**Background**

A rental firm supplies machines to warehouses and small plants at their seasonal peaks. Many of these sites have steps, thresholds and aisles laid out for people, where wheeled carriers can't go. The firm wants a full-size humanoid robot that walks on two legs and carries Euro totes between conveyors, benches and shelves. Units change site every few weeks. They are handled by people who don't know them, knocked against racking and sometimes dropped. This is a premium product: lost rental days cost more than good parts.

**Goals**

- Carry a 400 x 300 x 230 mm Euro tote with a rim band 30 mm deep that stands out 12 mm. Tote and contents weigh 10 kg.
- Take totes from, and set them on, surfaces 800 to 900 mm high.
- Climb steps of 180 mm with the load.
- Work 3 hours on one charge. One person changes the battery while the robot stays powered.
- On a stop command, lower itself before its drives lose power (IEC 60204-1, category 1).
- Let the depot exchange covers and joint drives with hand tools.

**Constraints**

- 150 robots a year.
- Standing height at most 1,950 mm.
- Mass 73 kg without tote.
- 48 V supply, to suit the firm's chargers.
- Whatever holds the tote bolts to an ISO 9409-1-31.5-4-M5 flange, so that the firm can fit its own tools.
- Dry indoor use at 5 to 35 °C.
- No cable may hang where racking can catch it.
- The maker has a machine shop and an assembly hall. Its suppliers cover casting, forging, sheet metal, plastics, rubber, printing, heat treatment, coating, gears, motors and electronics.

---

**What the load asks of the joints**

1. *Design mass.* My link-by-link estimate is 81 kg, not 73. I size for 81 kg plus the 10 kg load: 893 N on one foot.
   - Knee, 180 mm step: the 800 mm leg shortens to 620, so each half leans 39° and the knee stands 253 mm off the weight line. 893 N x 0.253 m = 226 N m.
   - Ankle pitch: with the pressure 130 mm ahead of the ankle, 893 x 0.13 = 116 N m. Ankle roll at the sole's edge, 48 mm out: 43 N m.
   - Shoulder while carrying: the tote hangs 319 mm ahead and each arm takes 49 N, so 16 N m plus about 10 for the arm itself.

2. *Thirty axes.* Each leg has six and each arm seven, with one in the waist and three in the neck. The waist turns the tote toward a shelf without a step.

**Holding a tote without fingers**

3. *A rigid claw takes the rim.* A driven hand would need grip force all shift and puts motors where knocks land. A notch under the rim band carries 49 N without a grip motor. The claw is printed in PETG with three rubber pads. Steel sleeves under its four M5 screws keep the plastic out of the clamp.

**Legs: weight high, knees slim**

4. *Hip roll axes 53 mm from the middle.* On one leg, 73 kg (716 N) hangs from the roll axis, with its centre 38 mm toward the lifted leg. That makes 716 x 0.091 = 65 N m. Axes straight above the hip joints, at 134 mm, would need 123 N m of the drive's 150.

5. *Knee drive in the thigh.* A drive on the knee axis needs no linkage, but its motor and gears alone weigh 2.9 kg. At 258 mm below the hip instead of 400 they save 0.27 kg m² of swing inertia. A crank, a link and a lug on the shin form a parallelogram with 45 mm arms. They stay 21.5° from dead centre, where the lever is 16.5 mm. At 300 N m the link pulls 18 kN, and a 20 x 10 bush bears 91 N/mm². The crank is therefore 42CrMo4, with a bolted web and a second bearing in the thigh plate. Its sleeves and the link pin are hardened 100Cr6.

6. *Two ankle drives in the calf.* Drives at the ankle would put 0.5 kg each of motor and gears at the end of the leg. Two cranks and rods reach a heel post instead. Turning together they pitch the foot; against each other they roll it. Each crank gives 1.3 x 71 x 0.7 = 65 N m at peak, so pitch gets its 120.

7. *Structure.* The limbs' main links are machined from 7075. The thigh plate is 10 mm with two ribs that rise 13 more, because near the hip it carries the leg alone. The shin is 28 mm thick, pocketed to an 8 mm web.

**One joint module in four sizes**

8. *Hollow modules.* Every leg, waist and arm drive has a turned housing, a bonded frameless motor, a bought reducer with a crossed roller output bearing, and a driver board under the rear cap. At most joints the harness runs through the middle. Small strain-wave servos for wrists and neck are bought whole.

| Joint | Motor peak, gearing | Rated / peak N m | Needed |
|---|---|---|---|
| Hip pitch, knee | 13 N m, 25:1 | 100 / 300 | 226 on a step |
| Hip roll, hip yaw | 6.5 N m, 25:1 | 50 / 150 | 65 on one leg |
| Waist | 6.5 N m, 30:1 | 44 / 90 | turning the trunk |
| Shoulder, elbow | 0.95 N m, 160:1 | 34 / 64 | 26 carrying |
| Ankle pitch, both drives | 1.3 N m, 71:1 | 40 / 120 | 116 |
| Wrist, neck | bought servo, 100:1 | 8.9 / 18 | 49 N x 0.12 m = 6 |

   The hips and knees use low gearing: 420°/s through 25:1 is only 1,750 rpm. The arm drives carry spring-applied brakes: 0.35 x 160 = 56 N m holds a loaded arm at rest without power, which takes up to 48.

**Power that survives a battery change**

9. *Two packs.* A 30 Ah pack slides in through the back. A 3 Ah pack bridges the change: 144 Wh lasts 18 minutes at 480 W. A selector joins both without a break. A quarter turn of the door's dial swings a bar into the trunk frame and locks door and pack. A sprung catch keeps knocks from turning it.

10. *Stopping.* The stop button, a radio stop and the power switch act on one safety relay. The robot squats at once, and the contactor opens 3 s later.

11. *Cables.* One flat harness per limb carries 48 V and CAN from driver to driver, mostly through the hollow shafts. In the legs, down to the knee, plus, CAN and minus have separate plugs, at most 9.1 mm over the corners, which pass the 13 mm bores one by one.

12. *Heat.* Two fans blow through a closed duct to the back vent. At 10 l/s and a 15 K rise they carry off about 180 W; the electronics' nearly 200 W make it 17 K.

**Making 150 a year**

- Most links, plates and module shells: milled or turned 7075. Trunk plates: 6061. Threads, pilots and bearing seats need machining anyway, and this volume pays for no forging dies.
- Knee crank, web, link and pin, ankle cross, heel shaft and rotor shafts: 42CrMo4; running journals are ground.
- Chest shell, back shell, chest panel and two pelvis covers: moulded PC-ABS V0. Only these large pieces justify tools, so the trunk pieces' screw tabs run along the pull.
- All other covers except the cradle covers: PA12 sintered from powder and painted. Left and right pieces cost no second tool, and spares can be made singly.
- Cradle covers: 5052 sheet, laser cut and rolled.
- Soles, pads and buffers: cut from sheet.
- Bought: motors, reducers, bearings, servos, brakes, force sensors, cameras, computers, packs and switchgear.

**Assembly and service**

1. Build and test each module on the bench.
2. Bolt the waist drive to the pelvis. Build each hip cradle with its roll and pitch drives, then bolt it on.
3. Build the thighs round the knee drives, hang in the finished shins and feet, close the links and push the knee pins in from outside. Bolt each leg to its hip pitch drive.
4. Build the trunk frame on the waist, with its electronics on floor, shelf and tray.
5. Close the trunk with covers, pack and door, then add neck yoke and head.
6. Build each arm, threading its harness before each joint closes, and bolt it on; zero the joints.

For service, covers come off by screws. Modules come out whole by their flange screws once the links and cups round them are unbolted, and the knee pin has a thread in its head for pulling.

**Check against the brief**

- *10 kg tote:* met for carrying, 26 of 34 N m at the shoulder. At full stretch it needs about 48, which the shoulder's 64 N m peak covers only briefly.
- *Surfaces at 800 to 900 mm:* the heights are reached. A level tote's underside is at 966 mm with straight legs and at about 720 with the knees bent 92°. At 800 mm each knee holds 893 / 2 x 0.244 = 109 N m, just over its rated 100, so only for short spells. There the knees stand 244 mm ahead and the tote's near side only 169, so at a closed bench the arms must reach over 75 mm further out; that reach, with its balance, has to be worked out and tested.
- *180 mm step:* 226 of 300 N m standing still. Push-off is to be tested.
- *3 hours:* to be tested. 1,440 Wh allows 480 W on average, of which the electronics take nearly 200.
- *Battery change under power:* the supply is met by the selector and second pack, which feed the computers ahead of the contactor while the drives are off: 144 Wh lasts 43 minutes at their 200 W. Whether one person manages both the stand below and the main pack, which weighs 9.2 kg, has to be tried once the stand is designed.
- *Controlled stop:* provided; the squat within 3 s is to be tested.
- *Hand-tool exchange:* the joints are screwed; times are to be tested.
- *Height:* met, 1,731 mm with straight legs against 1,950.
- *Mass:* missed, about 81 kg against 73. The steel knee linkage and the four large drives are where I would save first. But 8 kg is over two thirds of those drives' motors and gears, 4 x 2.9 = 11.6 kg, so I ask the firm: is 81 kg, plus the wrist brakes below, acceptable?
- *48 V:* met by packs, drives and charging input. I still have to ask the firm for its chargers' end voltage, current and plug, as the socket takes 15 A.
- *Tool flange:* met. The force sensor is ordered with the standard's four M5 threads, 20 mm recess and 5 mm hole for the locating pin. With a boss in place of the recess, the firm's tools would each need a 20 mm hole, and their pin would find none. A 19.8 mm boss on the claw centres it in the recess.
- *5 to 35 °C:* to be tested. At 35 °C the air leaves at about 52 °C.
- *No exposed cables:* missed at knee, calf, wrist and neck, where short runs show. They need covers or sleeves held close to the links, with the slack tried over each joint's full travel.
- *Knocks, drops and wear:* not shown. The loads of a fall on hands, head and covers, the printed claws' creep and the life of gears and knee bushes have to be worked out, then tested.
- *Cost:* not costed.

Weak spots, of which the last two fall to the controller:

- The legs have no brakes, so a total loss of power folds them. The shins then land on hard rubber buffers at the knees. Its area must therefore be fenced, at the cost of shared aisles, which the firm has yet to agree to, with gates that unlock only once its contactor is open and it has come to rest, and that keep the drives off until they are shut. As hips and ankles go limp too, whoever goes in must first close a stand round its trunk, from farther off than it can topple and leaving the battery door free. How the gates learn from the robot that they may unlock, and how the stand closes and carries 91 kg gone limp, tote included, have to be worked out. Whether it stays upright on the buffers without power is to be tested.
- The wrists have no brakes either. Their six servos need spring-applied ones for 12 N m, twice the tote's 6, as the hand's own weight and the jolt of folding legs come on top, so that the tote can't tip out of the claws; that landing is to be tested, and room for the longer servos has to be worked out.
- At 120 N m an ankle holds the full weight only up to 134 mm ahead of its axis, though the sole reaches 173. The controller must keep the pressure within that.
- With the toes 30° down, only 12° of ankle roll remains. A gait for steps that keeps within both limits has to be worked out.

The model that follows doesn't yet have the wrist brakes, the cable covers, or the fence with its gates and stand. These and the firm's answers on the mass, the aisles and its chargers hold up its release.

design.py (build123d, millimetres) builds the pieces and their assembly, and ends with product, the parts list, where each made piece names the folder of its shop programs. Its other words: bodies: what moves as one, the first standing still; joins: how the copies of a body hold; joints: a tree, each at 0 in the pose drawn; stops: copies that meet at the end of a range; loops: pins that close a linkage; couples: gears, screws, belts and cables; springs: their two ends; cables: drawn only; order: each copy with the way it comes from, and how far; show: about six seconds of the product at work; carries: the load of its use; yearly: how many are made in a year; spec: the ratings, loads, sizes and flows of such a product; drives: what moves each axis; tools: tool points with their payload; balances: it walks, flies, swims or balances; tolerances: datums, sizes and fits that matter, by piece. Part 1 of 5:

FILE: design.py
"""Full-size biped with 30 driven axes that carries a Euro tote in two claws.

Every link has its own frame: x to the robot's left, y backward, z up when it stands with hanging arms.
Limbs are drawn as left ones.
"""

import math
from bisect import bisect
from collections import defaultdict
from contextlib import contextmanager
from dataclasses import dataclass, replace
from functools import cache, partial
from itertools import accumulate

from build123d import *


# ---------------------------------------------------------------- skeleton
WAIST_Z = 65  # waist seam above the hip roll axes
ROLL_X = 53  # hip roll axis from the middle
HIP_X, HIP_DROP = 81, 60  # where hip pitch and yaw cross, from the roll axis
THIGH, KNEE_X = 400, 22
SHIN = 400
ANKLE_HEIGHT = 62
SHOULDER_X, SHOULDER_Z = 212, 392
UPPER_ARM, ELBOW_Y = 300, 20  # the elbow axis lies ahead of the arm's own axis
FOREARM, WRIST = 240, 46
NECK_Z, HEAD_Z = 533, 112
TOTE_W, TOTE_D, TOTE_H = 400, 300, 230

# The knee has a stop at each end. Each range is the axis's own, and the controller narrows it where other links meet: the thigh reaches the pelvis
# at 112 degrees forward, 106 back and 41 inward, and the knee's last 3 degrees need the toes drawn up, as in a squat. With the toes down it keeps the
# ankle's cranks 15 degrees from dead centre, which leaves 27 degrees of roll at a pitch of 15, 21 at 20 and 12 at 30
RANGE = {  # from standing with hanging arms; pitch is negative forward, roll and yaw are positive outward
    "waist": (-160, 160), "neck yaw": (-90, 90), "neck pitch": (-25, 25), "neck roll": (-26, 26),
    "hip roll": (-45, 45), "hip pitch": (-160, 120), "hip yaw": (-60, 60), "knee": (0, 137),
    "ankle pitch": (-70, 30), "ankle roll": (-30, 30),
    "shoulder pitch": (-170, 170), "shoulder roll": (-15, 150), "shoulder yaw": (-170, 170), "elbow": (-150, 15),
    "wrist twist": (-170, 170), "wrist pitch": (-45, 60), "wrist roll": (-95, 75),
}
POSE = {
    "waist": (-3,), "neck yaw": (0,), "neck pitch": (10,), "neck roll": (0,),
    "hip roll": (0, 0), "hip pitch": (-42, -41), "hip yaw": (0, 0), "knee": (61, 80),
    "ankle pitch": (-19, -41), "ankle roll": (0, 0),
    "shoulder pitch": (-3, -8), "shoulder roll": (27, 34), "shoulder yaw": (-11, -22), "elbow": (-133, -138),
    "wrist twist": (103, 95), "wrist pitch": (-29, -38), "wrist roll": (49, 58),
}
TOTE_AT, TOTE_TILT = (8, -319, 209), 8  # middle of its rim, from the waist


# ---------------------------------------------------------------- sketches and features
X, Y, Z = Vector(1, 0, 0), Vector(0, 1, 0), Vector(0, 0, 1)
WALL, THIN_WALL = 2.5, 2  # covers; those that their shape stiffens
DRAFT, LEAN = 0.6, math.tan(math.radians(1.5))  # of moulded ribs, and of a moulded skin at its parting
SHUT_OFF = math.tan(math.radians(3))  # the least lean of a moulded edge that runs with the pull
ROOT_R, RIB_R = WALL / 2, 0.8  # inside corners of mouldings, and the roots of their ribs
SEAM = 0.4  # gap between two covers
LEAD = 0.4  # lead-in chamfer of seats and pilots
SLIP = 0.04  # a pilot's clearance, taken off the spigot
PRINT_PLAY = 0.3
LEG_LEAD, ARM_LEAD, THIN_LEAD = 4, 3, 2  # thickness of the flat harnesses
LEAD_WIDE = {LEG_LEAD: 9, ARM_LEAD: 7.5, THIN_LEAD: 5.5}


def seat(at, normal, x_dir=None):
    """A face to build on: its middle, the way it looks, and where its angles start."""
    return Plane(tuple(at), x_dir=x_dir or (Y if abs(normal.X) > 0.9 else X), z_dir=normal)


def inward(on):
    return Plane(on.origin, on.x_dir, -on.z_dir)


def polar(r, angle, about=(0, 0)):
    return about[0] + r * math.cos(math.radians(angle)), about[1] + r * math.sin(math.radians(angle))


def bolt_circle(d, count, start=None):
    return tuple(polar(d / 2, (180 / count if start is None else start) + k * 360 / count) for k in range(count))


def grid(us, vs):
    return tuple((u, v) for u in us for v in vs)


def both(value):
    return -value, value


def disc(d, at=(0, 0)):
    return Face(Wire.make_circle(d / 2, Plane((*at, 0))))


def outline(*corners):
    """A polygon through corners (u, v) or (u, v, radius)."""
    points, stops, edges = [Vector(*c[:2]) for c in corners], [], []
    for k, corner in enumerate(corners):
        p, r = points[k], corner[2] if len(corner) > 2 else 0
        a, b = (points[k - 1] - p).normalized(), (points[(k + 1) % len(points)] - p).normalized()
        half = math.radians(a.get_angle(b)) / 2
        stops.append([p + a * (r / math.tan(half)), p + (a + b).normalized() * (r / math.sin(half) - r), p + b * (r / math.tan(half))] if r else [p])
    for here, following in zip(stops, stops[1:] + stops[:1]):
        if len(here) > 1:
            edges.append(Edge.make_three_point_arc(*here))
        if (here[-1] - following[0]).length > 1e-6:
            edges.append(Edge.make_line(here[-1], following[0]))
    return Face(Wire(edges))


def symmetric(*corners):
    """An outline from its right half."""
    return outline(*corners, *((-c[0], *c[1:]) for c in reversed(corners)))


def rect(u0, u1, v0, v1, r=0):
    return outline((u0, v0, r), (u1, v0, r), (u1, v1, r), (u0, v1, r))


def belt(*wheels):
    """The outline of a belt laid anticlockwise round circles (u, v, radius); a negative radius is a hollow."""
    runs, edges = [], []
    for (u, v, r), (p, q, s) in zip(wheels, wheels[1:] + wheels[:1]):
        normal = math.degrees(math.atan2(q - v, p - u) - math.acos((r - s) / math.hypot(p - u, q - v)))
        runs.append((normal, polar(r, normal, (u, v)), polar(s, normal, (p, q))))
    for k, (u, v, r) in enumerate(wheels):
        (before, _, arrival), (after, leaving, reached) = runs[k - 1], runs[k]
        wrap = (after - before) % 360 - 360 * (r < 0)
        edges += [Edge.make_three_point_arc(arrival, polar(r, before + wrap / 2, (u, v)), leaving), Edge.make_line(leaving, reached)]
    return Face(Wire(edges))


def pad(along, start, end, *faces, mode=Mode.ADD):
    """Extrudes faces between two heights along "x" (sketched in y, z), "y" (in x, z), "z" (in x, y) or a seat's normal."""
    plane = along if isinstance(along, Plane) else {"x": Plane.YZ, "y": Plane.XZ, "z": Plane.XY}[along]
    low, high = sorted((-start, -end) if isinstance(along, str) and along == "y" else (start, end))
    extrude([plane.offset(low) * face for face in faces], high - low, dir=plane.z_dir, mode=mode)


def cut(along, start, end, *faces):
    pad(along, start, end, *faces, mode=Mode.SUBTRACT)


def drafted(on, length, *faces, mode=Mode.ADD):
    """Ribs that thicken from their tips, which lie on a seat."""
    for face in faces:
        root = face.outer_wire().offset_2d(length * math.tan(math.radians(DRAFT)), Kind.INTERSECTION)
        add(Solid.make_loft([on * face.outer_wire(), on.offset(length) * root], ruled=True), mode=mode)


def turned(*steps, on=Plane.XY, mode=Mode.ADD):
    """Revolves a profile of corners (diameter, z) or (diameter, z, chamfer) about a seat's normal."""
    corners, points = [Vector(s[0] / 2, 0, s[1]) for s in steps], []
    for k, step in enumerate(steps):
        p, near = corners[k], (corners[k - 1], corners[(k + 1) % len(steps)])
        points += [p + (q - p).normalized() * step[2] for q in near] if len(step) > 2 else [p]
    revolve(on * Face(Wire.make_polygon(points)), Axis(on.origin, on.z_dir), mode=mode)


def ring(bore_d, d, start, end, edge=0):
    turned(*((a, z, edge) if edge and a else (a, z) for a, z in ((bore_d, start), (d, start), (d, end), (bore_d, end))))


def bore(on, d, depth):
    """A seat sunk into a face, with its lead-in."""
    turned((0, 0), (d + 2 * LEAD, 0), (d, -LEAD), (d, -depth), (0, -depth), on=on, mode=Mode.SUBTRACT)


def spigot(on, d, height):
    turned((0, 0), (d, 0), (d, height, LEAD), (0, height), on=on)


def mirrored(piece):
    with BuildPart() as other:
        add(piece)
        mirror(about=Plane.YZ, mode=Mode.REPLACE)
    return other.part


# ---------------------------------------------------------------- screwed joints
COARSE = {2.5: 0.45, 3: 0.5, 4: 0.7, 5: 0.8, 6: 1, 8: 1.25, 10: 1.5}
CLEARANCE = {2.5: 2.9, 3: 3.4, 4: 4.5, 5: 5.5, 6: 6.6, 8: 9}
HEAD_D = {2.5: 4.5, 3: 5.5, 4: 7, 5: 8.5, 6: 10, 8: 13}  # ISO 4762
LENGTHS = (5, 6, 8, 10, 12, 16, 20, 25, 30, 35, 40, 45, 50)


@dataclass(frozen=True)
class Bolts:
    """A pattern of cap screws. The seat is the face where the thread starts and looks toward the heads; grip is what lies under a head."""

    on: Plane
    spots: tuple
    m: float
    grip: float
    length: float

    @property
    def engaged(self):
        return self.length - self.grip


def holes(on, spots, d, start, end):
    cut(on, start, end, *(disc(d, spot) for spot in spots))


def clearance_holes(bolts, counterbore=0):
    holes(bolts.on, bolts.spots, CLEARANCE[bolts.m], 0, bolts.grip)
    if counterbore:
        holes(bolts.on, bolts.spots, HEAD_D[bolts.m] + 0.6, bolts.grip, bolts.grip + counterbore)


def tapped_holes(bolts, depth=None):
    """Drilled four pitches past the screw's tip, unless a depth is given."""
    holes(bolts.on, bolts.spots, bolts.m, 0, -(depth or math.ceil(bolts.engaged + 4 * COARSE[bolts.m])))


PIN_D, PIN_LONG, PIN_FIT = 5, 10, 0.02  # ISO 2338


@dataclass(frozen=True)
class Dowels:
    """Pins that locate a screwed joint. They are pressed halfway into the piece under the seat, and slide into the other."""

    on: Plane
    spots: tuple


def dowel_holes(dowels, tight, depth=PIN_LONG / 2 + 1):
    side = -1 if tight else 1
    holes(dowels.on, dowels.spots, PIN_D + side * PIN_FIT, 0, side * depth)


# ---------------------------------------------------------------- lofted skins
def oval(x0, x1, y0, y1, n):
    """Evenly spaced points round a section; n is 2 for an ellipse and 6 for nearly square."""
    swell = lambda t: math.copysign(abs(t) ** (2 / n), t)
    fine = [((x0 + x1 + (x1 - x0) * swell(u)) / 2, (y0 + y1 + (y1 - y0) * swell(v)) / 2) for u, v in (polar(1, 180 + k) for k in range(361))]
    run = [0, *accumulate(math.dist(a, b) for a, b in zip(fine, fine[1:]))]
    spots = [(bisect(run, s) - 1, s) for s in (run[-1] * ((k - 3) % 24) / 24 for k in range(24))]
    return [tuple(a + (b - a) * (s - run[i]) / (run[i + 1] - run[i]) for a, b in zip(fine[i], fine[i + 1])) for i, s in spots]


def leaning(side, x0, x1, y0, y1, n):
    """An oval whose front (-1) or back (1) leans in from the parting at y = 0."""
    deep = (y1 - y0) / 2
    return [(u * (1 - LEAN * side * v / x1), v / deep * (y1 if v > 0 else -y0)) for u, v in oval(x0, x1, -deep, deep, n)]


def faceted(x0, x1, y0, y1, in_x, in_y, out_x, out_y, round_in, round_out):
    """Points round an eight-sided section with blended corners. Its bevels take in_x and out_x of the width, and the shares in_y and out_y of the depth."""
    a, b = in_y * (y1 - y0), out_y * (y1 - y0)
    corners = [(x1, y1 - b, round_out), (x1 - out_x, y1, round_out), (x0 + in_x, y1, round_out), (x0, y1 - a, round_in),
               (x0, y0 + a, round_in), (x0 + in_x, y0, round_out), (x1 - out_x, y0, round_out), (x1, y0 + b, round_out)]
    net = []
    for (u, v, r), (p, q, s) in zip(corners[1:] + corners[:1], corners[2:] + corners[:2]):
        net += [(u + (p - u) * t, v + (q - v) * t) for t in (0, r, 0.5, 1 - s)]
    net = net[2:] + net[:2]
    return [tuple((a + 4 * b + c) / 6 for a, b, c in zip(net[k - 1], net[k], net[(k + 1) % len(net)])) for k in range(len(net))]


def even(rows, count):
    """Rows at even steps, on curves that pass through the given ones and never overshoot them."""
    steps = [math.hypot(b[0] - a[0], max(abs(v - u) for u, v in zip(a[1:5], b[1:5]))) for a, b in zip(rows, rows[1:])]
    rates = [[(v - u) / h for u, v in zip(a, b)] for a, b, h in zip(rows, rows[1:], steps)]
    slopes = [rates[0], *([2 * p * q / (p + q) if p * q > 0 else 0 for p, q in zip(a, b)] for a, b in zip(rates, rates[1:])), rates[-1]]
    out = []
    for i in range(count):
        s, k = i * sum(steps) / (count - 1), 0
        while k < len(steps) - 1 and s > steps[k]:
            s, k = s - steps[k], k + 1
        t, h = s / steps[k], steps[k]
        out.append([(1 + 2 * t) * (1 - t) ** 2 * a + t * (1 - t) ** 2 * h * p + t * t * (3 - 2 * t) * b + t * t * (t - 1) * h * q
                    for a, b, p, q in zip(rows[k], rows[k + 1], slopes[k], slopes[k + 1])])
    return out


def body(rows, wall=0, ends=(1, 1), section=oval, count=16, on=Plane.XY):
    """A smooth solid through rising rows (z, x0, x1, y0, y1, ...); with no count it is creased at each row.
    With wall it is the room inside, which runs on past its two ends by the given lengths."""
    if wall:
        near = [(rows[max(k - 1, 0)], rows[min(k + 1, len(rows) - 1)]) for k in range(len(rows))]
        rows = [[r[0], *(r[i] + wall * min(math.hypot(1, (b[i] - a[i]) / (b[0] - a[0])), 2.5) * (1 if i % 2 else -1) for i in range(1, 5)), *r[5:]]
                for r, (a, b) in zip(rows, near)]
        rows[0][0] -= ends[0]
        rows[-1][0] += ends[1]
    loops = [[on.from_local_coords((u, v, r[0])) for u, v in section(*r[1:])] for r in (even(rows, count) if count else rows)]
    return Solid.make_loft([Wire([Edge.make_spline(p, periodic=True, parameters=list(range(len(p) + 1)))]) for p in loops], ruled=not count)


# ---------------------------------------------------------------- the skin: one solid for each link's outside, or with a wall the room inside it
TRUNK_ROWS = [  # z, x0, x1, y0, y1, fullness
    (62, -129, 129, -121, 118, 3.8), (110, -131, 131, -125, 120, 3.8), (180, -135, 135, -127, 120, 3.7), (250, -151, 151, -128, 120, 3.3),
    (300, -155, 155, -126, 120.5, 3.2), (340, -156, 156, -123, 118, 3.2), (396, -154, 154, -110, 108, 3.2), (436, -146, 146, -89, 91, 3.1), (459, -114, 114, -70, 74, 2.7),
    (480, -76, 76, -55, 58, 2.3), (504, -52, 52, -46, 47, 2.1), (NECK_Z - 1, -40, 40, -40, 40, 2)]
BELLY_ROWS = [(3, -58, 58, -58, 58, 2.1), TRUNK_ROWS[0], (104, -131, 131, -124.5, 120, 3.8), (170, -134, 134, -127, 120, 3.7)]
PELVIS_ROWS = [  # y, half width at the roll axes and at the bottom, top, bottom
    (-124, 48, 34, 40, -68), (-106, 72, 46, 58, -100), (-77, 85, 50, 64.5, -104), (0, 86, 51, 65.5, -105), (77, 85, 50, 64.5, -102),
    (102, 76, 48, 60, -96), (118, 56, 38, 40, -66)]
HIP_R, HIP_SEAM = 74, -110
HIP_IN, HIP_BEVEL, HIP_OUT, HIP_INSET, HIP_BLEND = -17, 62, 81, 24, 14  # across the hip cover
THIGH_ROWS = [  # z, x0, x1, y0, y1, inner bevel, outer bevel, blends
    (-435, -22, 66, -9, 9, 5, 0.12, 5, 0.12, 0.25, 0.25), (-429, -25, 69, -21, 21, 6, 0.12, 6, 0.12, 0.25, 0.25),
    (-417, -26, 70, -31, 31, 6, 0.12, 6, 0.12, 0.25, 0.25), (-400, -26, 70, -38, 35, 6, 0.12, 6, 0.12, 0.25, 0.25),
    (-360, -27, 71, -54, 36, 7, 0.12, 9, 0.15, 0.25, 0.2), (-320, -29, 72, -68, 43, 11, 0.15, 12, 0.18, 0.25, 0.18),
    (-258, -36, 75, -79, 60, 18, 0.2, 15, 0.2, 0.3, 0.16), (-215, -47, 79, -81, 69, 29, 0.28, 18, 0.18, 0.32, 0.15),
    (-170, -56, 81, -79, 73, 38, 0.3, 19, 0.165, 0.33, 0.15), (HIP_SEAM - 1, -57, 81, -74, 74, 40, 0.3, 19, 0.16, 0.33, 0.15)]
KNEE_DRIVE_Z, DRUM_D, DRUM_IN = -258, 144, -60
DRUM_ROWS = [  # along x, sections in y and z: the swelling round the knee drive flows into the thigh's front
    (DRUM_IN, -70, 70, -70, 70, 2), (-50, -72, 71.5, -71.5, 75, 2), (-34, -74, 72.5, -75, 88, 2.05), (-16, -75, 73, -80, 104, 2.1),
    (14, -74, 73, -76, 92, 2.05), (42, -73, 73, -73, 74, 2), (50, -69, 69, -69, 69, 2)]
GUARD_ROWS = [  # shin guard
    (-354, -22, 22, -27, -5, 4), (-310, -22, 22, -36, -8, 4), (-240, -24, 24, -48, -16, 4), (-160, -26, 26, -55, -16, 3.6),
    (-80, -28, 28, -57, -14, 3.4), (-20, -26, 26, -48, -10, 3.6), (32, -22, 22, -36, -10, 4)]
SHOE_ROWS = [  # along y, sections in z and x; what lies under the sole is cut away
    (-174, -68, -46, -12, 12, 2.6), (-166, -77, -37, -29, 29, 2.8), (-145, -84, -30, -43, 43, 3.2), (-105, -91, -23, -49, 49, 3.4),
    (-55, -99, -15, -44, 44, 3.6), (-5, -100, -14, -37, 37, 4), (40, -100, -14, -38, 38, 4), (62, -97, -17, -32, 32, 3.6), (76, -78, -36, -14, 14, 2.8)]
ARM_SEAM, BARREL_D = -103, 80
FORK_ROWS = [  # round the shoulder roll drive
    (ARM_SEAM + 3, -41, 41, -41, 41, 2), (-75, -42, 42, -47.5, 47.5, 2.5), (-45, -44, 44, -52.5, 52.5, 3.4), (0, -44, 44, -53, 53, 4.4),
    (22, -38, 38, -52, 52, 4.6), (36, -25, 25, -50, 50, 4.6), (43, -10, 10, -46, 46, 4.6)]
ARM_ROWS = [(-UPPER_ARM - 8, -33, 30, -46, 12, 3.4), (-270, -39.5, 35, -41, 28, 3), (-235, -39.5, 39.5, -39.5, 39, 2.1),
            (-200, -40.5, 40.5, -40.5, 40.5, 2), (ARM_SEAM - 3, -41, 41, -41, 41, 2)]
BARREL_ENDS, ELBOW_SEAM = (-41, 37), -72
ELBOW_ROWS = [(ELBOW_SEAM + 0.5, -35, 35, -14, 54, 2), (-64, -41, 41, -17, 55, 2.4), (-51, -50, 50, -21, 54, 3.4), (-26, -53, 53, -30, 44, 4.4), (0, -53, 53, -34, 34, 5),
              (17, -53, 53, -30, 30, 5), (28, -52, 52, -20, 20, 5), (33, -49, 49, -9, 9, 5)]
FOREARM_ROWS = [(-226, -37, 40.5, -32.5, 31, 4.5), (-205, -39, 41, -35, 34, 4.2), (-180, -39, 41, -36, 34, 3.6), (-150, -34, 38, -32, 32, 2.8),
                (-118, -33, 36, -32, 32, 2.2), (ELBOW_SEAM - 0.5, -35, 35, -35, 35, 2)]
FOREARM_PAD_Z, FOREARM_PAD_X, FOREARM_VENT = -197, (-42, 44), (-13, -188)
HELMET_ROWS = [(-4, -76, 76, -86, 82, 3), (22, -78, 78, -92, 86, 3), (48, -75, 75, -92, 82, 2.9), (73, -61, 61, -84, 64, 2.7),
               (91, -39, 39, -68, 34, 2.5), (99, -14, 14, -42, 0, 2.2)]
ALONG_Y = Plane((0, 0, 0), x_dir=Z, z_dir=Y)


@cache
def trunk_skin(side, wall=0):
    return body(TRUNK_ROWS, wall, section=partial(leaning, side), count=24)


@cache
def belly_skin(side, wall=0):
    return body(BELLY_ROWS, wall, section=partial(leaning, side), count=0)


@cache
def pelvis_skin(wall=0):
    def shield(slope, y, wide, narrow, top, bottom):
        across, along = polar(wall, slope)
        wide, narrow, top, bottom = wide - across, narrow - across, top - across, bottom + across
        return Plane.XZ.offset(-y - along) * symmetric((narrow, bottom, 20), (wide, -22, 50), (wide, top - 20, 10), (wide - 22, top, 14))

    with BuildPart() as skin:
        loft([shield(slope, *row) for slope, row in zip((68, 32, 0, 0, 0, -32, -68), PELVIS_ROWS)], ruled=True)
        if wall:
            levels = skin.edges().filter_by(lambda edge: edge.bounding_box().size.Y < 0.1).group_by(Axis.Y, tol_digits=1)
            fillet([edge for k in (0, 1, -2, -1) for edge in levels[k]], 2 * wall)
    return skin.part


@cache
def hip_skin(wall=0):
    def side(x, r):
        return Plane.YZ.offset(x) * outline((-r, HIP_SEAM - wall), (r, HIP_SEAM - wall), (r, r, r - 4), (-r, r, r - 4))

    with BuildPart() as skin:
        loft([side(HIP_IN - wall, HIP_R - wall), side(HIP_BEVEL - wall / 2, HIP_R - wall), side(HIP_OUT - wall, HIP_R - HIP_INSET - wall / 2)], ruled=True)
        creases = skin.edges().filter_by(lambda edge: edge.bounding_box().size.X < 0.1 and edge.center().X > 0 and edge.center().Z > HIP_SEAM + 1)
        fillet(creases, HIP_BLEND - wall)
    return skin.part


@cache
def thigh_skin(wall=0):
    """A bevelled slab that ends in the knee's fork, and the drum round the knee drive."""
    with BuildPart() as skin:
        add(body(THIGH_ROWS[3:] if wall else THIGH_ROWS, wall, ends=(0, 1), section=faceted, count=22 if wall else 26))
        add(body(DRUM_ROWS, wall, ends=(-wall, -wall), count=14, on=seat((0, 0, KNEE_DRIVE_Z), X)))
    return skin.part


@cache
def guard_skin(wall=0):
    return body(GUARD_ROWS, wall, ends=(-wall, -wall), count=12)


@cache
def shoe_skin(wall=0):
    with BuildPart() as skin:
        add(body(SHOE_ROWS[1:] if wall else SHOE_ROWS, wall, ends=(0, -wall), count=22, on=ALONG_Y))
        cut("z", -120, 4 - ANKLE_HEIGHT - wall, rect(-60, 60, -190, 90))
    return skin.part


@cache
def fork_skin(wall=0):
    return body(FORK_ROWS, wall, ends=(1, -wall), count=18)


@cache
def arm_skin(wall=0):
    """A round upper arm that flattens into the barrel round the elbow drive."""
    with BuildPart() as skin:
        add(body(ARM_ROWS, wall, ends=(0, 1), count=12))
        pad("x", BARREL_ENDS[0] + wall, BARREL_ENDS[1] + wall, disc(BARREL_D - 2 * wall, (-ELBOW_Y, -UPPER_ARM)))
    return skin.part


@cache
def elbow_skin(wall=0):
    return body(ELBOW_ROWS, wall, ends=(1, -wall), count=16)


@cache
def forearm_skin(wall=0):
    """A bevelled pad stands over each end of the wrist's servo: a round one inside, and a square one over the crank."""
    inner, outer = FOREARM_PAD_X
    square = lambda x, half, r: Plane.YZ.offset(x) * rect(*both(half - wall), FOREARM_PAD_Z - half + wall, FOREARM_PAD_Z + half - wall, r - wall)
    with BuildPart() as skin:
        add(body(FOREARM_ROWS, wall, count=12))
        deep = 8 + 2 * wall  # inside, the pads run on into the room and leave no ledge
        turned((0, wall), (38, wall), *((54 - 2 * wall, z) for z in sorted({8, deep})), (0, deep), on=seat((inner, 0, FOREARM_PAD_Z), X))
        loft([*(square(outer - z, 26, 18) for z in sorted({8, deep}, reverse=True)), square(outer - wall, 18 + wall, 10 + wall)], ruled=True)
    return skin.part


@cache
def helmet_skin(wall=0):
    return body(HELMET_ROWS, wall, ends=(1, -wall), count=14)


# ---------------------------------------------------------------- joint drives
@dataclass(frozen=True)
class Stage:
    """One plane of gears in a reducer: module, teeth of the sun and of the ring, width of face."""

    module: float
    sun: int
    ring: int
    face: float

    sun_d = property(lambda self: self.module * self.sun)
    ring_d = property(lambda self: self.module * self.ring)
    orbit = property(lambda self: (self.sun_d + self.ring_d) / 2)
    ratio = property(lambda self: 1 + self.ring / self.sun)


@dataclass(frozen=True)
class Planetary:
    """Two planes of gears. If the second has no sun, the planets are stepped, their carrier runs free and the second ring is the output."""

    planets: int
    first: Stage
    second: Stage

    input_d = property(lambda self: self.first.sun_d)
    face = property(lambda self: self.first.face)
    parts = property(lambda self: ("ring gear", *(("planet carrier", "first carrier") if self.second.sun else ("output gear", "planet carrier")), "sun gear"))

    def planet_d(self, stage):
        return stage.ring_d - self.first.orbit

    @property
    def ratio(self):
        a, b = self.first, self.second
        return a.ratio * (b.ratio if b.sun else 1 / (1 - a.ring_d * self.planet_d(b) / (b.ring_d * self.planet_d(a))))


@dataclass(frozen=True)
class StrainWave:
    input_d: float
    face: float
    ratio: int

    parts = ("circular spline", "flexspline", "wave generator")


@dataclass(frozen=True)
class Socket:
    """A twin bus connector: the harness comes in at one mouth and goes on from the other."""

    name: str
    wide: float
    deep: float
    high: float
    amps: int
    plugs: tuple  # in each mouth: where a plug's middle lies, and its width

    mouth = property(lambda self: self.wide / 4 - 0.25)  # from the middle


@dataclass(frozen=True)
class Drive:
    """One size of joint module. Its pieces are drawn along z from the output bearing's face (0) to the rear cap."""

    name: str
    d: float
    wide: float  # the reducer's crossed roller bearing: width, bore, and where its two rings meet
    hub: float
    race: float
    pilot: float  # spigot into the link that carries the drive; also that of the housing in the reducer
    gear: float  # length of the reducer behind its bearing
    stator: float  # motor: outside, air gap, length over the windings
    air_gap: float
    motor: float
    journal: float  # rotor bearings: bore and outside
    ball_d: float
    mount: tuple  # thread, bolt circle, count
    output: tuple
    plate: float  # thickness of the link's wall that it is bolted to
    gears: object = None
    lead: float = 0  # the circle on which the three phase pins rise to the board
    brake: float = 0

    housing_z = property(lambda self: self.wide + self.gear)
    nose_z = property(lambda self: self.housing_z - HOUSING_SPIGOT)
    front_ball_z = property(lambda self: self.nose_z + 1)
    gears_end = property(lambda self: self.nose_z - 0.5)
    input_z = property(lambda self: self.gears_end - self.gears.face)
    stack = property(lambda self: (self.front_ball_z + BALL_WIDE + WINDING, self.front_ball_z + BALL_WIDE + self.motor - WINDING))
    shield_z = property(lambda self: self.front_ball_z + BALL_WIDE + self.motor + 2)
    rear_ball_z = property(lambda self: self.shield_z - SHIELD_SPIGOT - END_PLAY)
    brake_z = property(lambda self: self.shield_z + SHIELD_FLOOR)
    board_z = property(lambda self: self.brake_z + self.brake + 3.5)
    magnet_z = property(lambda self: self.board_z + BOARD_T + 0.6)
    magnet_d = property(lambda self: 34 if self.heavy else 29)  # nonius rings of 32 pole pairs, for the iC-MU150 and the iC-MU
    reader_r = property(lambda self: 13.5 if self.heavy else 11.25)  # midway between a ring's two tracks
    length = property(lambda self: self.board_z + CAP_HIGH if self.motor else SERVO_LONG)
    tube = property(lambda self: 15 if self.journal == 20 else 11)
    way = property(lambda self: self.tube - 2 if self.motor else 7)  # clear bore for the harness
    tapped = property(lambda self: self.wide or 8)  # depth of the output's threads
    heavy = property(lambda self: self.d > 80)
    key_at = property(lambda self: (self.stator / 2 + 1, 0))
    board_d = property(lambda self: self.d - 4)
    socket = property(lambda self: LEG_SOCKET if self.heavy else CALF_SOCKET if self is ANKLE else BUS_SOCKET)
    socket_r = property(lambda self: self.d / 2 - (14 if self.heavy else 8))
    lead_spots = property(lambda self: bolt_circle(self.lead, 4, 90)[:3])
    lead_pin = property(lambda self: 3.5 if self.heavy else 2)
    lead_sleeve = property(lambda self: 6 if self.heavy else 3.6)
    lead_hole = property(lambda self: 4.6 if self.heavy else 2.8)  # plated, in the board; the pin's socket stands in it
    rim = property(lambda self: self.mount[1] - 6)  # bore of the rim that carries the board

    def mount_bolts(self, on):
        m, circle, count = self.mount
        grip = self.housing_z + self.plate - m
        return Bolts(on.offset(-self.housing_z), bolt_circle(circle, count), m, grip, min(n for n in LENGTHS if n >= grip + 1.5 * m))

    def hub_bolts(self, on, high):
        """The longest screws that stay inside the bearing's inner ring, with their heads so high above it."""
        m, circle, count = self.output
        return Bolts(on, bolt_circle(circle, count), m, high, max(n for n in LENGTHS if n <= high + self.tapped - 1))

    @property
    def stack_bolts(self):
        length = 30 if self.heavy else 25
        return Bolts(seat((0, 0, self.housing_z), -Z), bolt_circle(self.mount[1], 2, 0), 2.5 if length == 25 else 3, length - 5, length)

    @property
    def cap_bolts(self):
        grip = self.length - 2.8 - self.shield_z
        return Bolts(Plane.XY.offset(self.shield_z), bolt_circle(self.mount[1], 3), 2.5, grip, 25 if self.brake else 16)


BALL_WIDE, SHIELD_FLOOR, SHIELD_SPIGOT, CAP_HIGH, CAP_SKIN, BOARD_T, WINDING = 4, 3.5, 1.5, 8, 1.5, 1.6, 3
DOWEL_D, SERVO_LONG, SERVO_MOUTH = 3, 42, 3.6
MAGNET_T, MAGNET_WALL, READER_HIGH, READER_GAP = 1.4, 0.5, 0.9, 0.5  # a magnet ring and its collar's wall; its reader's height, and the air between the two
BOARD_CLEAR, SHAFT_CLEAR = 1.7, 0.8  # the board from the output shaft and from the rotor shaft's end
# In the legs plus, CAN and minus each have a plug of their own, 9.1 over its corners at most, so a finished harness passes the 13 mm shafts plug by plug.
LEG_SOCKET = Socket("Leg bus socket", 40, 14, 7.4, 60, ((-6, 6.4), (0.2, 4.4), (6.2, 6)))
CALF_SOCKET = Socket("Calf bus socket", 23, 8, 4.8, 30, ((0, 10),))
BUS_SOCKET = Socket("Bus socket", 20, 8, 4.4, 20, ((0, 8.5),))
SOCKET_FLOOR, CONTACT_HIGH = 1, 2.5
PHASE_SOCKET, PHASE_TIP, CARRIER_T, WINDING_GAP = (-2, 5), 4.7, 0.8, 0.5  # a phase socket's two ends and its pin's tip, from the board's underside
HOUSING_SPIGOT = 3.5  # 2.8 of it bears in the reducer, between the two lead-ins
TIGHT, SNUG, EASE = 0.04, 0.01, 0.02  # interference of a press fit and of a bearing's tight ring; play of its other ring
BOND, STATOR_BOND = 0.04, 0.15  # room for adhesive; round a stator the film takes up the warm housing's growth
END_PLAY = 0.1
FLAT, FLAT_PLAY, BUSH_RIM = 0.8, 0.12, 0.8  # the play across the flats comes off the shaft
GEAR_WEB, GEAR_GAP, GEAR_RIM = 1.3, 0.2, 2.5
BRAKE_D, BRAKE_HUB_Z, BRAKE_DISC, BRAKE_LEAD = 40, 4.5, (5.5, 6.7), (-13, -13)
LARGE = Drive("Large", 120, 13, 50, 84, 96, 22.5, 100, 66, 26, 20, 27, (5, 110, 8), (6, 68, 8), 8, Planetary(4, Stage(0.5, 48, 192, 5), Stage(1, 24, 96, 9)), 80)
MEDIUM = Drive("Medium", 95, 12, 32, 62, 74, 20.5, 78, 50, 27, 20, 27, (4, 86, 6), (5, 47, 6), 8, Planetary(6, Stage(0.75, 36, 96, 8), Stage(0.75, 0, 90, 7)), 60)
WAIST = replace(MEDIUM, gears=StrainWave(70, MEDIUM.gears.face, -30))
ARM = Drive("Arm", 70, 10, 20, 42, 52, 16.5, 50, 31, 16, 15, 21, (3, 62, 6), (4, 31, 6), 6, StrainWave(48, 6, -160), 44, brake=8)
ANKLE = Drive("Ankle", 60, 8, 16, 36, 44, 17.5, 46, 32, 19, 15, 21, (3, 53, 6), (4, 27, 9), 6, Planetary(6, Stage(0.6, 36, 72, 6.5), Stage(0.6, 0, 71, 5.5)), 39)
SERVO = Drive("Servo", 44, 0, 12, 26, 28, 0, 0, 0, 0, 0, 0, (3, 37, 4), (3, 18, 4), 5)  # bought whole, for wrists and neck


def drive_wall(drive, on, thick=None):
    """In the link that carries a drive: the pilot's bore and sunk screw holes."""
    bore(seat(on.origin, -on.z_dir, on.x_dir), drive.pilot, thick or drive.plate)
    bolts = drive.mount_bolts(on)
    holes(on, bolts.spots, CLEARANCE[bolts.m], 0, drive.plate)
    holes(on, bolts.spots, HEAD_D[bolts.m] + 0.6, drive.plate - bolts.m, thick or drive.plate)


def drive_hub(drive, on, high, heads, play=0):
    """On the link that a drive turns: a boss down to the bearing, with the pilot's bore, the dowel's hole and screw holes."""
    bolts, under = drive.hub_bolts(on, heads), seat(on.origin, -on.z_dir, on.x_dir)
    pad(on, 0, min(drive.plate + 3, high), disc(drive.race - 1))
    bore(under, drive.hub - 2 + play, high)
    holes(on, [(drive.output[1] / 2, 0)], DOWEL_D + 0.1 + play, 0, 4)
    clearance_holes(bolts, max(high - heads, 0))


def housing(drive):
    front, rear, ball, floor = drive.housing_z, drive.shield_z, drive.front_ball_z, drive.front_ball_z + BALL_WIDE
    with BuildPart() as piece:
        turned((drive.ball_d - 2.5, drive.nose_z), (drive.pilot - SLIP, drive.nose_z, 0.3), (drive.pilot - SLIP, front), (drive.d, front, LEAD), (drive.d, rear, LEAD),
               (drive.stator, rear, LEAD), (drive.stator, floor + WINDING), (drive.stator - 2, floor + WINDING), (drive.stator - 2, floor, 1.5),
               (drive.ball_d + EASE, floor, 0.3), (drive.ball_d + EASE, ball), (drive.ball_d - 2.5, ball))
        if drive.heavy:  # a dowel keys the stator
            holes("z", [drive.key_at], PIN_D + BOND, drive.stack[1] - PIN_LONG, rear)
        tapped_holes(drive.mount_bolts(seat((0, 0, 0), -Z)))
        tapped_holes(drive.stack_bolts)
        tapped_holes(drive.cap_bolts)
    return piece.part


def end_shield(drive):
    """The rear rotor bearing floats in it. It carries the brake if there is one and the driver board, and its three holes aim the sleeves of the stator's pin carrier."""
    face, nose = drive.shield_z, drive.shield_z - SHIELD_SPIGOT
    with BuildPart() as piece:
        turned((drive.ball_d + EASE, nose, 0.3), (drive.stator - SLIP, nose, 0.3), (drive.stator - SLIP, face), (drive.d, face, LEAD), (drive.d, drive.board_z, LEAD),
               (drive.rim, drive.board_z, LEAD), (drive.rim, drive.brake_z), (drive.ball_d - 2.5, drive.brake_z), (drive.ball_d - 2.5, nose + BALL_WIDE),
               (drive.ball_d + EASE, nose + BALL_WIDE))
        holes("z", drive.lead_spots, drive.lead_sleeve + 0.2, nose, drive.brake_z)
        clearance_holes(drive.cap_bolts)
    return piece.part


def rear_cap(drive):
    """Its three lobes clamp the board; the bus socket looks out of a notch. The calf's caps are in view, and closed on top."""
    bolts, inner, lobe = drive.cap_bolts, drive.board_d / 2 + 0.3, drive.mount[1] / 2
    with BuildSketch() as room:
        Circle(inner - 2)
        with PolarLocations(lobe, 3, 60):
            Circle(3.2 + 2, mode=Mode.SUBTRACT)
        offset(amount=2)
    with BuildPart() as piece:
        pad("z", drive.board_z + 0.2, drive.length, disc(drive.d))
        cut("z", drive.board_z, drive.board_z + BOARD_T, disc(2 * inner))
        cut("z", drive.board_z, drive.length - CAP_SKIN, room.face())
        cut("z", drive.board_z, drive.length - CAP_SKIN * (drive is ANKLE), disc(drive.tube + 3),
            rect(drive.socket_r - drive.socket.deep / 2 - 0.7, drive.d, *both(drive.socket.wide / 2 + 0.7), 2))
        clearance_holes(bolts, 3)
    return piece.part


def two_flats(drive, play=0):
    """What the flats take off the rotor shaft; they drive the reducer's input and the brake's disc."""
    return [rect(*sorted((s * ((drive.journal + play) / 2 - FLAT), s * (drive.journal / 2 + 0.3))), -4.5, 4.5) for s in (1, -1)]


def rotor_shaft(drive):
    """The rotor is bonded against its collar."""
    front, rear, d, land = drive.input_z, drive.board_z - SHAFT_CLEAR, drive.journal + SNUG, drive.journal + 2 - BOND
    shoulders, collar = (drive.front_ball_z + BALL_WIDE, drive.rear_ball_z), (drive.stack[0] - 2, drive.stack[0])
    with BuildPart() as piece:
        turned((drive.tube + 1, front), (d, front, LEAD), (d, shoulders[0]), (land, shoulders[0]), (land, collar[0]), *((drive.journal + 4, z) for z in collar), (land, collar[1]),
               (land, shoulders[1], 0.3), (d, shoulders[1]), (d, rear, LEAD), (drive.tube + 1, rear))
        cut("z", front, drive.gears_end, *two_flats(drive, -FLAT_PLAY))
        if drive.brake:
            cut("z", drive.brake_z + BRAKE_HUB_Z, rear, *two_flats(drive))
    return piece.part


def output_shaft(drive):
    """Pilots the next link, shields the harness from the rotor, and brings the output's angle back to a magnet ring, which is pushed on to a shoulder and can be drawn off.
    Its long, narrow gap in the rotor shaft keeps the grease in."""
    stem, nose = drive.tube + 0.5, drive.tube + 2 * SNUG  # a light fit, as the ring is drawn off by its rim
    with BuildPart() as piece:
        turned((drive.way, -2, 0.8), (drive.hub - 2 - SLIP, -2, LEAD), (drive.hub - 2 - SLIP, 0.5), (drive.hub - BOND, 0.5), (drive.hub - BOND, drive.wide, LEAD),
               (stem, drive.wide), (stem, drive.magnet_z), (nose, drive.magnet_z), (nose, drive.length - 2, 0.3), (drive.way, drive.length - 2))
    return piece.part


def magnet_ring(drive, bore_d, collar, face):
    """Its two tracks face a reader on the board, and a steel carrier backs them. The collar's end and the face are measured from the board's underside."""
    hub, back = bore_d + 2 * MAGNET_WALL, face + math.copysign(MAGNET_T, face)
    with BuildPart() as piece:
        turned((bore_d, collar), (hub, collar), (hub, face), (drive.magnet_d, face), (drive.magnet_d, back), (bore_d, back))
    return piece.part


def rotor_ring(drive):
    """Under the board, with its collar flush with the rotor shaft's end."""
    return magnet_ring(drive, drive.journal + 0.05, -SHAFT_CLEAR, -READER_HIGH - READER_GAP)


def output_ring(drive):
    """Over the board, with its collar on the output shaft's shoulder."""
    return magnet_ring(drive, drive.tube, drive.magnet_z - drive.board_z, BOARD_T + READER_HIGH + READER_GAP)


def driver_board(drive):
    with BuildPart() as piece:
        with BuildSketch():
            Circle(drive.board_d / 2)
            Circle(drive.tube / 2 + BOARD_CLEAR, mode=Mode.SUBTRACT)
            with PolarLocations(drive.mount[1] / 2 + 3, 3, 60):
                SlotCenterToCenter(6, 2.9, mode=Mode.SUBTRACT)
            with Locations(*drive.lead_spots):
                Circle(drive.lead_hole / 2, mode=Mode.SUBTRACT)
        extrude(amount=BOARD_T)
    return piece.part


def mount_holes(drive):
    m, circle, count = drive.mount
    holes("z", bolt_circle(circle, count), CLEARANCE[m], 0, drive.housing_z)
    clearance_holes(drive.stack_bolts, drive.housing_z - drive.stack_bolts.grip)


def roller_outer(drive):
    with BuildPart() as piece:
        turned((drive.race + 0.2, -2), (drive.pilot - SLIP, -2, LEAD), (drive.pilot - SLIP, 0), (drive.d, 0, LEAD), (drive.d, drive.wide),
               (drive.pilot + 5, drive.wide), (drive.pilot + 5, drive.wide - 0.4), (drive.race + 0.2, drive.wide - 0.4))
        mount_holes(drive)
    return piece.part


def roller_inner(drive):
    m, circle, count = drive.output
    with BuildPart() as piece:
        ring(drive.hub, drive.race, 0, drive.wide)
        holes("z", bolt_circle(circle, count), m, 0, drive.tapped)
        spigot(seat((circle / 2, 0, 0), -Z), DOWEL_D, 2.5)
    return piece.part


def reducer_ring(drive):
    gears = drive.gears
    with BuildPart() as piece:
        ring(drive.pilot, drive.d, drive.wide, drive.housing_z, LEAD)
        if "output gear" in gears.parts:
            ring(gears.first.ring_d, drive.d - 2, drive.input_z, drive.gears_end)
            cut("z", drive.wide, drive.gears_end + GEAR_GAP, disc(gears.first.ring_d))
            cut("z", drive.wide, drive.input_z, disc(gears.second.ring_d + 2 * (GEAR_RIM + GEAR_GAP)))
        mount_holes(drive)
    return piece.part


def planets(gears, stage, start):
    pad("z", start, start + stage.face, *(disc(gears.planet_d(stage) - 2 * GEAR_GAP, at) for at in bolt_circle(gears.first.orbit, gears.planets, 0)))


def reducer_output(drive):
    """What turns with the bearing's inner ring: a flexspline's cup, the second planet carrier, or a ring gear."""
    gears, floor = drive.gears, drive.wide + GEAR_WEB
    with BuildPart() as piece:
        if "flexspline" in gears.parts:
            ring(drive.tube + 1.5, drive.pilot - 0.6, drive.wide, drive.gears_end)
            cut("z", floor, drive.gears_end, disc(gears.input_d + 0.6))
        elif "output gear" in gears.parts:
            ring(drive.tube + 1.5, gears.second.ring_d + 2 * GEAR_RIM, drive.wide, drive.input_z - GEAR_GAP)
            cut("z", floor, drive.input_z, disc(gears.second.ring_d))
        else:
            ring(drive.tube + 1.5, drive.race - 1, drive.wide, floor + GEAR_GAP)
            planets(gears, gears.second, floor + GEAR_GAP)
    return piece.part


def reducer_carrier(drive):
    """The planets that the sun drives: on a plate with the second stage's sun, or stepped and in a cage."""
    gears, floor = drive.gears, drive.wide + GEAR_WEB + GEAR_GAP
    with BuildPart() as piece:
        planets(gears, gears.first, drive.input_z)
        if gears.second.sun:
            ring(drive.tube + 1.5, gears.second.sun_d, floor + GEAR_GAP, drive.input_z)
            ring(drive.tube + 1.5, gears.first.orbit + 16, floor + gears.second.face + GEAR_GAP, drive.input_z)
            cut("z", drive.input_z - GEAR_GAP, drive.input_z, disc(gears.input_d + 2))
        else:
            planets(gears, gears.second, floor)
            ring(gears.first.orbit - 6, gears.first.orbit + 6, floor, drive.gears_end)
    return piece.part


def keyed_ring(drive, d, start, end, play):
    with BuildPart() as piece:
        ring(drive.journal + SNUG + play, d, start, end, 0.3)
        pad("z", start, end, *(flat & disc(drive.journal + 0.5) for flat in two_flats(drive, max(play, 0))))
    return piece.part


def reducer_input(drive):
    """A sun or wave generator comes loose with its reducer. It slides up to the end of the shaft's flats and is bonded there, so no fit stretches it.
    The ground journal centres it, and the adhesive fills the play at the flats.
    Under its teeth a sun keeps 1.2 tooth heights of rim in the large size, 1.5 in the medium one and 1.9 in the ankle."""
    return keyed_ring(drive, drive.gears.input_d, drive.input_z, drive.gears_end, EASE)


def make_brake_disc():
    with BuildPart() as piece:
        add(keyed_ring(ARM, ARM.journal + 4, BRAKE_HUB_Z, ARM.brake, -TIGHT))
        ring(ARM.journal + 3, BRAKE_D - 7.5, *BRAKE_DISC)
    return piece.part


def make_brake_magnet():
    """Drawn released. Without current, the springs in the magnet press its armature and the disc against the counter plate, which stands on three posts."""
    hole, pilot, armature, plate = ARM.journal + 5, ARM.ball_d - 2.5 - SLIP, BRAKE_DISC[0] - END_PLAY, BRAKE_DISC[1] + END_PLAY
    with BuildPart() as piece:
        turned((pilot - 2, -0.8), (pilot, -0.8, 0.3), (pilot, 0), (BRAKE_D, 0, LEAD), (BRAKE_D, armature - 1.2), (pilot - 2, armature - 1.2))
        ring(hole, BRAKE_D - 2, armature - 1.2, armature)
        pad("z", armature - 1.2, plate, *(disc(3, at) for at in bolt_circle(BRAKE_D - 3.5, 3)))
        ring(hole, BRAKE_D, plate, ARM.brake)
    return piece.part


def grommet(drive):
    """Keeps the harness off the edges of the cap and of the hollow shaft; its barb catches under the cap."""
    hole, tip = drive.tube + 3, -CAP_SKIN - 1.5
    with BuildPart() as piece:
        turned((drive.way, -CAP_SKIN), (drive.tube + 1, -CAP_SKIN), (drive.tube + 1, tip), (hole - 0.4, tip), (hole + 1, -CAP_SKIN), (hole, -CAP_SKIN), (hole, 0),
               (hole + 3, 0), (hole + 3, BUSH_RIM), (drive.way, BUSH_RIM, 0.7))
    return piece.part


def stator(drive):
    """Its potted winding ends in three rigid pins, which reach 6.7 into the board's sockets."""
    start, end = drive.stack
    top = end + WINDING - WINDING_GAP
    with BuildPart() as piece:
        ring(drive.air_gap + 0.5, drive.stator - STATOR_BOND, start, end, LEAD)
        ring(drive.air_gap + 2.5, drive.stator - 4.5, start - WINDING + WINDING_GAP, top, 1)
        for spot in drive.lead_spots:
            spigot(seat((*spot, end), Z), drive.lead_pin, drive.board_z + PHASE_TIP - end)
        if drive.heavy:
            holes("z", [drive.key_at], PIN_D + BOND, start, end)
    return piece.part


def pin_carrier(drive):
    """The insulator that is potted onto the winding. Its sleeves sheathe the pins through the end shield and past the brake, up to the sockets."""
    foot = drive.stack[1] + WINDING - WINDING_GAP
    with BuildPart() as piece:
        ring(drive.air_gap + 2.5, drive.stator - 1.5, foot, foot + CARRIER_T)
        for spot in drive.lead_spots:
            spigot(seat((*spot, foot), Z), drive.lead_sleeve, drive.board_z + PHASE_SOCKET[0] - 0.3 - foot)
        holes("z", drive.lead_spots, drive.lead_pin, foot, drive.board_z)
    return piece.part


def phase_socket(drive):
    """It is soldered through the board up to its collar, and is open at the top, where the pin shows when it is home."""
    (low, high), bore_d, shank, collar = PHASE_SOCKET, drive.lead_pin - EASE, drive.lead_hole - 0.1, drive.lead_hole + 0.6
    with BuildPart() as piece:
        turned((bore_d, low, LEAD), (collar, low), (collar, 0), (shank, 0), (shank, high), (bore_d, high))
    return piece.part


def rotor(drive):
    """A ring of magnets on a webbed hub."""
    start, end = drive.stack
    with BuildPart() as piece:
        ring(drive.journal + 2, drive.air_gap - 0.5, start, end)
        if drive.air_gap > 40:
            cut("z", start + 4, end, disc(drive.air_gap - 12) - disc(drive.journal + 7))
    return piece.part


def plain_ring(bore_d, d, start, end, edge=0):
    with BuildPart() as piece:
        ring(bore_d, d, start, end, edge)
    return piece.part


def flanged_bush(bore_d, d, long, flange_d, flange_t):
    """Its flange lies on z = 0."""
    with BuildPart() as piece:
        turned((bore_d, flange_t - long), (d + TIGHT, flange_t - long, 0.3), (d + TIGHT, 0), (flange_d, 0), (flange_d, flange_t), (bore_d, flange_t, 0.3))
    return piece.part


def inner_ring(bore_d, d, wide):
    return plain_ring(bore_d, bore_d + 0.32 * (d - bore_d), 0, wide, 0.3)


def outer_ring(bore_d, d, wide):
    return plain_ring(bore_d + 0.32 * (d - bore_d) + 0.5, d, 0, wide, 0.3)


CLIP_RISE, CLIP_T = 2.5, 0.6
CLIP_REACH = {d: wide / 2 + 4.5 for d, wide in LEAD_WIDE.items()}


def clip_bolts(d, on, sides=(1,)):
    """A cable clip's seat lies under the cable, with its x toward the screw."""
    return Bolts(on, grid([s * CLIP_REACH[d] for s in sides], [0]), 3, CLIP_T, 6)


def cable_clip(d):
    side, end = LEAD_WIDE[d] / 2 + 0.25, CLIP_REACH[d] + 3
    arch = lambda more: symmetric((side + more, 0), (side + more, CLIP_RISE + d / 2 + more, d / 2 + more))
    with BuildPart() as piece:
        pad("y", -3, 3, arch(CLIP_T))
        pad("z", 0, CLIP_T, outline((0, -3), (end, -3, 2.9), (end, 3, 2.9), (0, 3)))
        cut("y", -3, 3, arch(0))
        clearance_holes(clip_bolts(d, Plane.XY))
    return piece.part


def bus_socket(socket):
    """Two keyed mouths for straight or angled latching plugs. Its own bars join them, so the board carries only its drive's current."""
    back, front = 1 - socket.deep / 2, socket.deep
    ways = [(mouth + v, wide / 2) for mouth in both(socket.mouth) for v, wide in socket.plugs]
    with BuildPart() as piece:
        pad("z", 0, socket.high, rect(*both(socket.deep / 2), *both(socket.wide / 2), 0.8))
        cut("z", SOCKET_FLOOR, socket.high,
            *(outline((back, v - side), (front, v - side), (front, v + side), (back + 1.2, v + side), (back, v + side - 1.2)) for v, side in ways))
    return piece.part


def make_brake_socket():
    with BuildPart() as piece:
        pad("z", 0, CONTACT_HIGH, rect(-2.8, 2.8, -1.8, 1.8, 0.5))
        cut("z", 0, CONTACT_HIGH - 0.5, outline((-2.2, -1.2), (2.2, -1.2), (2.2, 1.2), (-1.4, 1.2), (-2.2, 0.4)))
    return piece.part

def make_servo_case():
    with BuildPart() as piece:
        turned((SERVO.race + 0.2, -2), (SERVO.pilot - SLIP, -2, 0.3), (SERVO.pilot - SLIP, 0), (SERVO.d, 0, LEAD), (SERVO.d, SERVO_LONG, 1),
               (SERVO.way + 2.4, SERVO_LONG), (SERVO.way + 2.4, 10), (SERVO.race + 0.2, 10))
        tapped_holes(SERVO.mount_bolts(seat((0, 0, 0), -Z)))
        cut("z", SERVO_LONG - 6, SERVO_LONG, rect(SERVO.socket_r - 3, SERVO.socket_r + 3, *both(6.5), 1))
    return piece.part


def make_servo_output():
    m, circle, count = SERVO.output
    with BuildPart() as piece:
        turned((SERVO.way, -2), (SERVO.hub - 2 - SLIP, -2, LEAD), (SERVO.hub - 2 - SLIP, 0), (SERVO.race, 0), (SERVO.race, 10), (SERVO.way + 2, 10),
               (SERVO.way + 2, SERVO_LONG - 6), (SERVO.way, SERVO_LONG - 6))
        holes("z", bolt_circle(circle, count), m, 0, SERVO.tapped)
        spigot(seat((circle / 2, 0, 0), -Z), DOWEL_D, 2.5)
    return piece.part


def cap_screw(m, length):
    with BuildPart() as piece:
        turned((0, -length), (m, -length, 0.12 * m), (m, 0), (HEAD_D[m], 0), (HEAD_D[m], m, 0.1 * m), (0, m))
        cut("z", 0.45 * m, m, outline(*bolt_circle({2.5: 2, 3: 2.5, 4: 3, 5: 4, 6: 5, 8: 6}[m] / math.cos(math.pi / 6), 6)))
    return piece.part


def tapping_screw(d, length):
    with BuildPart() as piece:
        turned((0, -length), (0.2 * d, -length), (d, 0.8 * d - length), (d, 0), (1.9 * d, 0), (1.9 * d, 0.83 * d, 0.33 * d), (0, 0.83 * d))
    return piece.part


def make_medium_drive_housing():
    return housing(MEDIUM)


def make_medium_rotor_shaft():
    return rotor_shaft(MEDIUM)


def make_medium_end_shield():
    return end_shield(MEDIUM)


def make_medium_output_shaft():
    return output_shaft(MEDIUM)


def make_medium_driver_board():
    return driver_board(MEDIUM)


def make_medium_drive_cap():
    return rear_cap(MEDIUM)


def make_large_drive_housing():
    return housing(LARGE)


def make_large_rotor_shaft():
    return rotor_shaft(LARGE)


def make_large_end_shield():
    return end_shield(LARGE)


def make_large_output_shaft():
    return output_shaft(LARGE)


def make_large_driver_board():
    return driver_board(LARGE)


def make_large_drive_cap():
    return rear_cap(LARGE)


def make_ankle_drive_housing():
    return housing(ANKLE)


def make_ankle_rotor_shaft():
    return rotor_shaft(ANKLE)


def make_ankle_end_shield():
    return end_shield(ANKLE)


def make_ankle_output_shaft():
    return output_shaft(ANKLE)


def make_ankle_driver_board():
    return driver_board(ANKLE)


def make_ankle_drive_cap():
    return rear_cap(ANKLE)


def make_arm_drive_housing():
    return housing(ARM)


def make_arm_rotor_shaft():
    return rotor_shaft(ARM)


def make_arm_end_shield():
    return end_shield(ARM)


def make_arm_output_shaft():
    return output_shaft(ARM)


def make_arm_driver_board():
    return driver_board(ARM)


def make_arm_drive_cap():
    return rear_cap(ARM)


# ---------------------------------------------------------------- how covers are held
BOSS_D, WELL_D, COVER_GRIP = 10, 6.6, 3


def cover_bolts(on, *spots):
    """M3 screws that hold a cover to a metal face."""
    return Bolts(on, spots, 3, COVER_GRIP, 8)


def shell_bolts(on, *spots):
    """Thread-forming screws that hold one half of a cover to the other."""
    return Bolts(on, spots, 2.9, COVER_GRIP, 9.5)


def hollow(skin, *patterns, wall=WALL, reach=130):
    """A skin as a shell, with a boss standing in from its wall and a well for the driver at each screw."""
    with BuildPart() as room:
        add(skin(wall))
        for bolts in patterns:
            holes(bolts.on, bolts.spots, BOSS_D, 0 if bolts.m == 3 else -reach, reach)
    with BuildPart() as shell:
        add(skin())
        add(room.part, mode=Mode.SUBTRACT)
        wells = [(b, [(0, 0)] if b.m == 3 else [(0, -8), (1.15, -8), (1.15, 0)]) for b in patterns]
        wells = [(b, Solid.revolve(Plane.XZ * outline(*pilot, (1.7, 0), (1.7, b.grip), (WELL_D / 2, b.grip), (WELL_D / 2, reach), (0, reach)), 360, Axis.Z)) for b, pilot in wells]
        if wells:
            add([b.on.location * Pos(*spot) * well for b, well in wells for spot in b.spots], mode=Mode.SUBTRACT)
    return shell.part


def moulding(outside, inside, *patterns):
    """What lies between the shape of a mould's cavity and that of its core. Screw holes across the pull, and the driver's way to them, are drilled."""
    with BuildPart() as drill:
        turned((0, -4), (CLEARANCE[3], -4), (CLEARANCE[3], 0.5), (WELL_D, 0.5), (WELL_D, 50), (0, 50))
    with BuildPart() as piece:
        add(outside)
        add(inside, mode=Mode.SUBTRACT)
        add([b.on.location * Pos(*spot, b.grip) * drill.part for b in patterns for spot in b.spots], mode=Mode.SUBTRACT)
    return piece.part


def rooted(on, length, *sections, corners=(), mode=Mode.SUBTRACT):
    """Drafted ribs or posts, or in a core the room for them, each rounded where it meets the wall and along the given inside corners."""
    for section in sections:
        drafted(on, length, section, mode=mode)
        *sides, skin = faces(Select.LAST).sort_by(SortBy.AREA)
        rib = {edge for side in sides for edge in side.edges()}
        rising = ShapeList(edge for edge in rib if abs((edge % 0.5).dot(on.z_dir)) > 0.99)
        along = [rising.sort_by_distance(on.from_local_coords(at))[0] for at in corners]
        fillet([edge for edge in skin.edges() if edge in rib] + along, RIB_R)


def screw_posts(bolts, *depths):
    """In a core: the room for posts that take thread-forming screws, each cored down to the wall."""
    rooted(inward(bolts.on), 45, *(disc(6, (u, -v)) for u, v in bolts.spots))
    for spot, depth in zip(bolts.spots, depths):
        pad(bolts.on, -depth, 0, disc(2.3, spot))


def half(shell, on):
    """What lies on the side of a seat that it looks to."""
    with BuildPart() as piece:
        add(shell)
        pad(on, 0, 700, rect(-700, 700, -700, 700), mode=Mode.INTERSECT)
    return piece.part


def round_cap(d, thick):
    with BuildPart() as piece:
        turned((0, 0), (d, 0), (d, thick, 0.6), (0, thick))
    return piece.part


# ---------------------------------------------------------------- pelvis
DECK_Z, DECK_T, DECK_X = 53, 9, 54
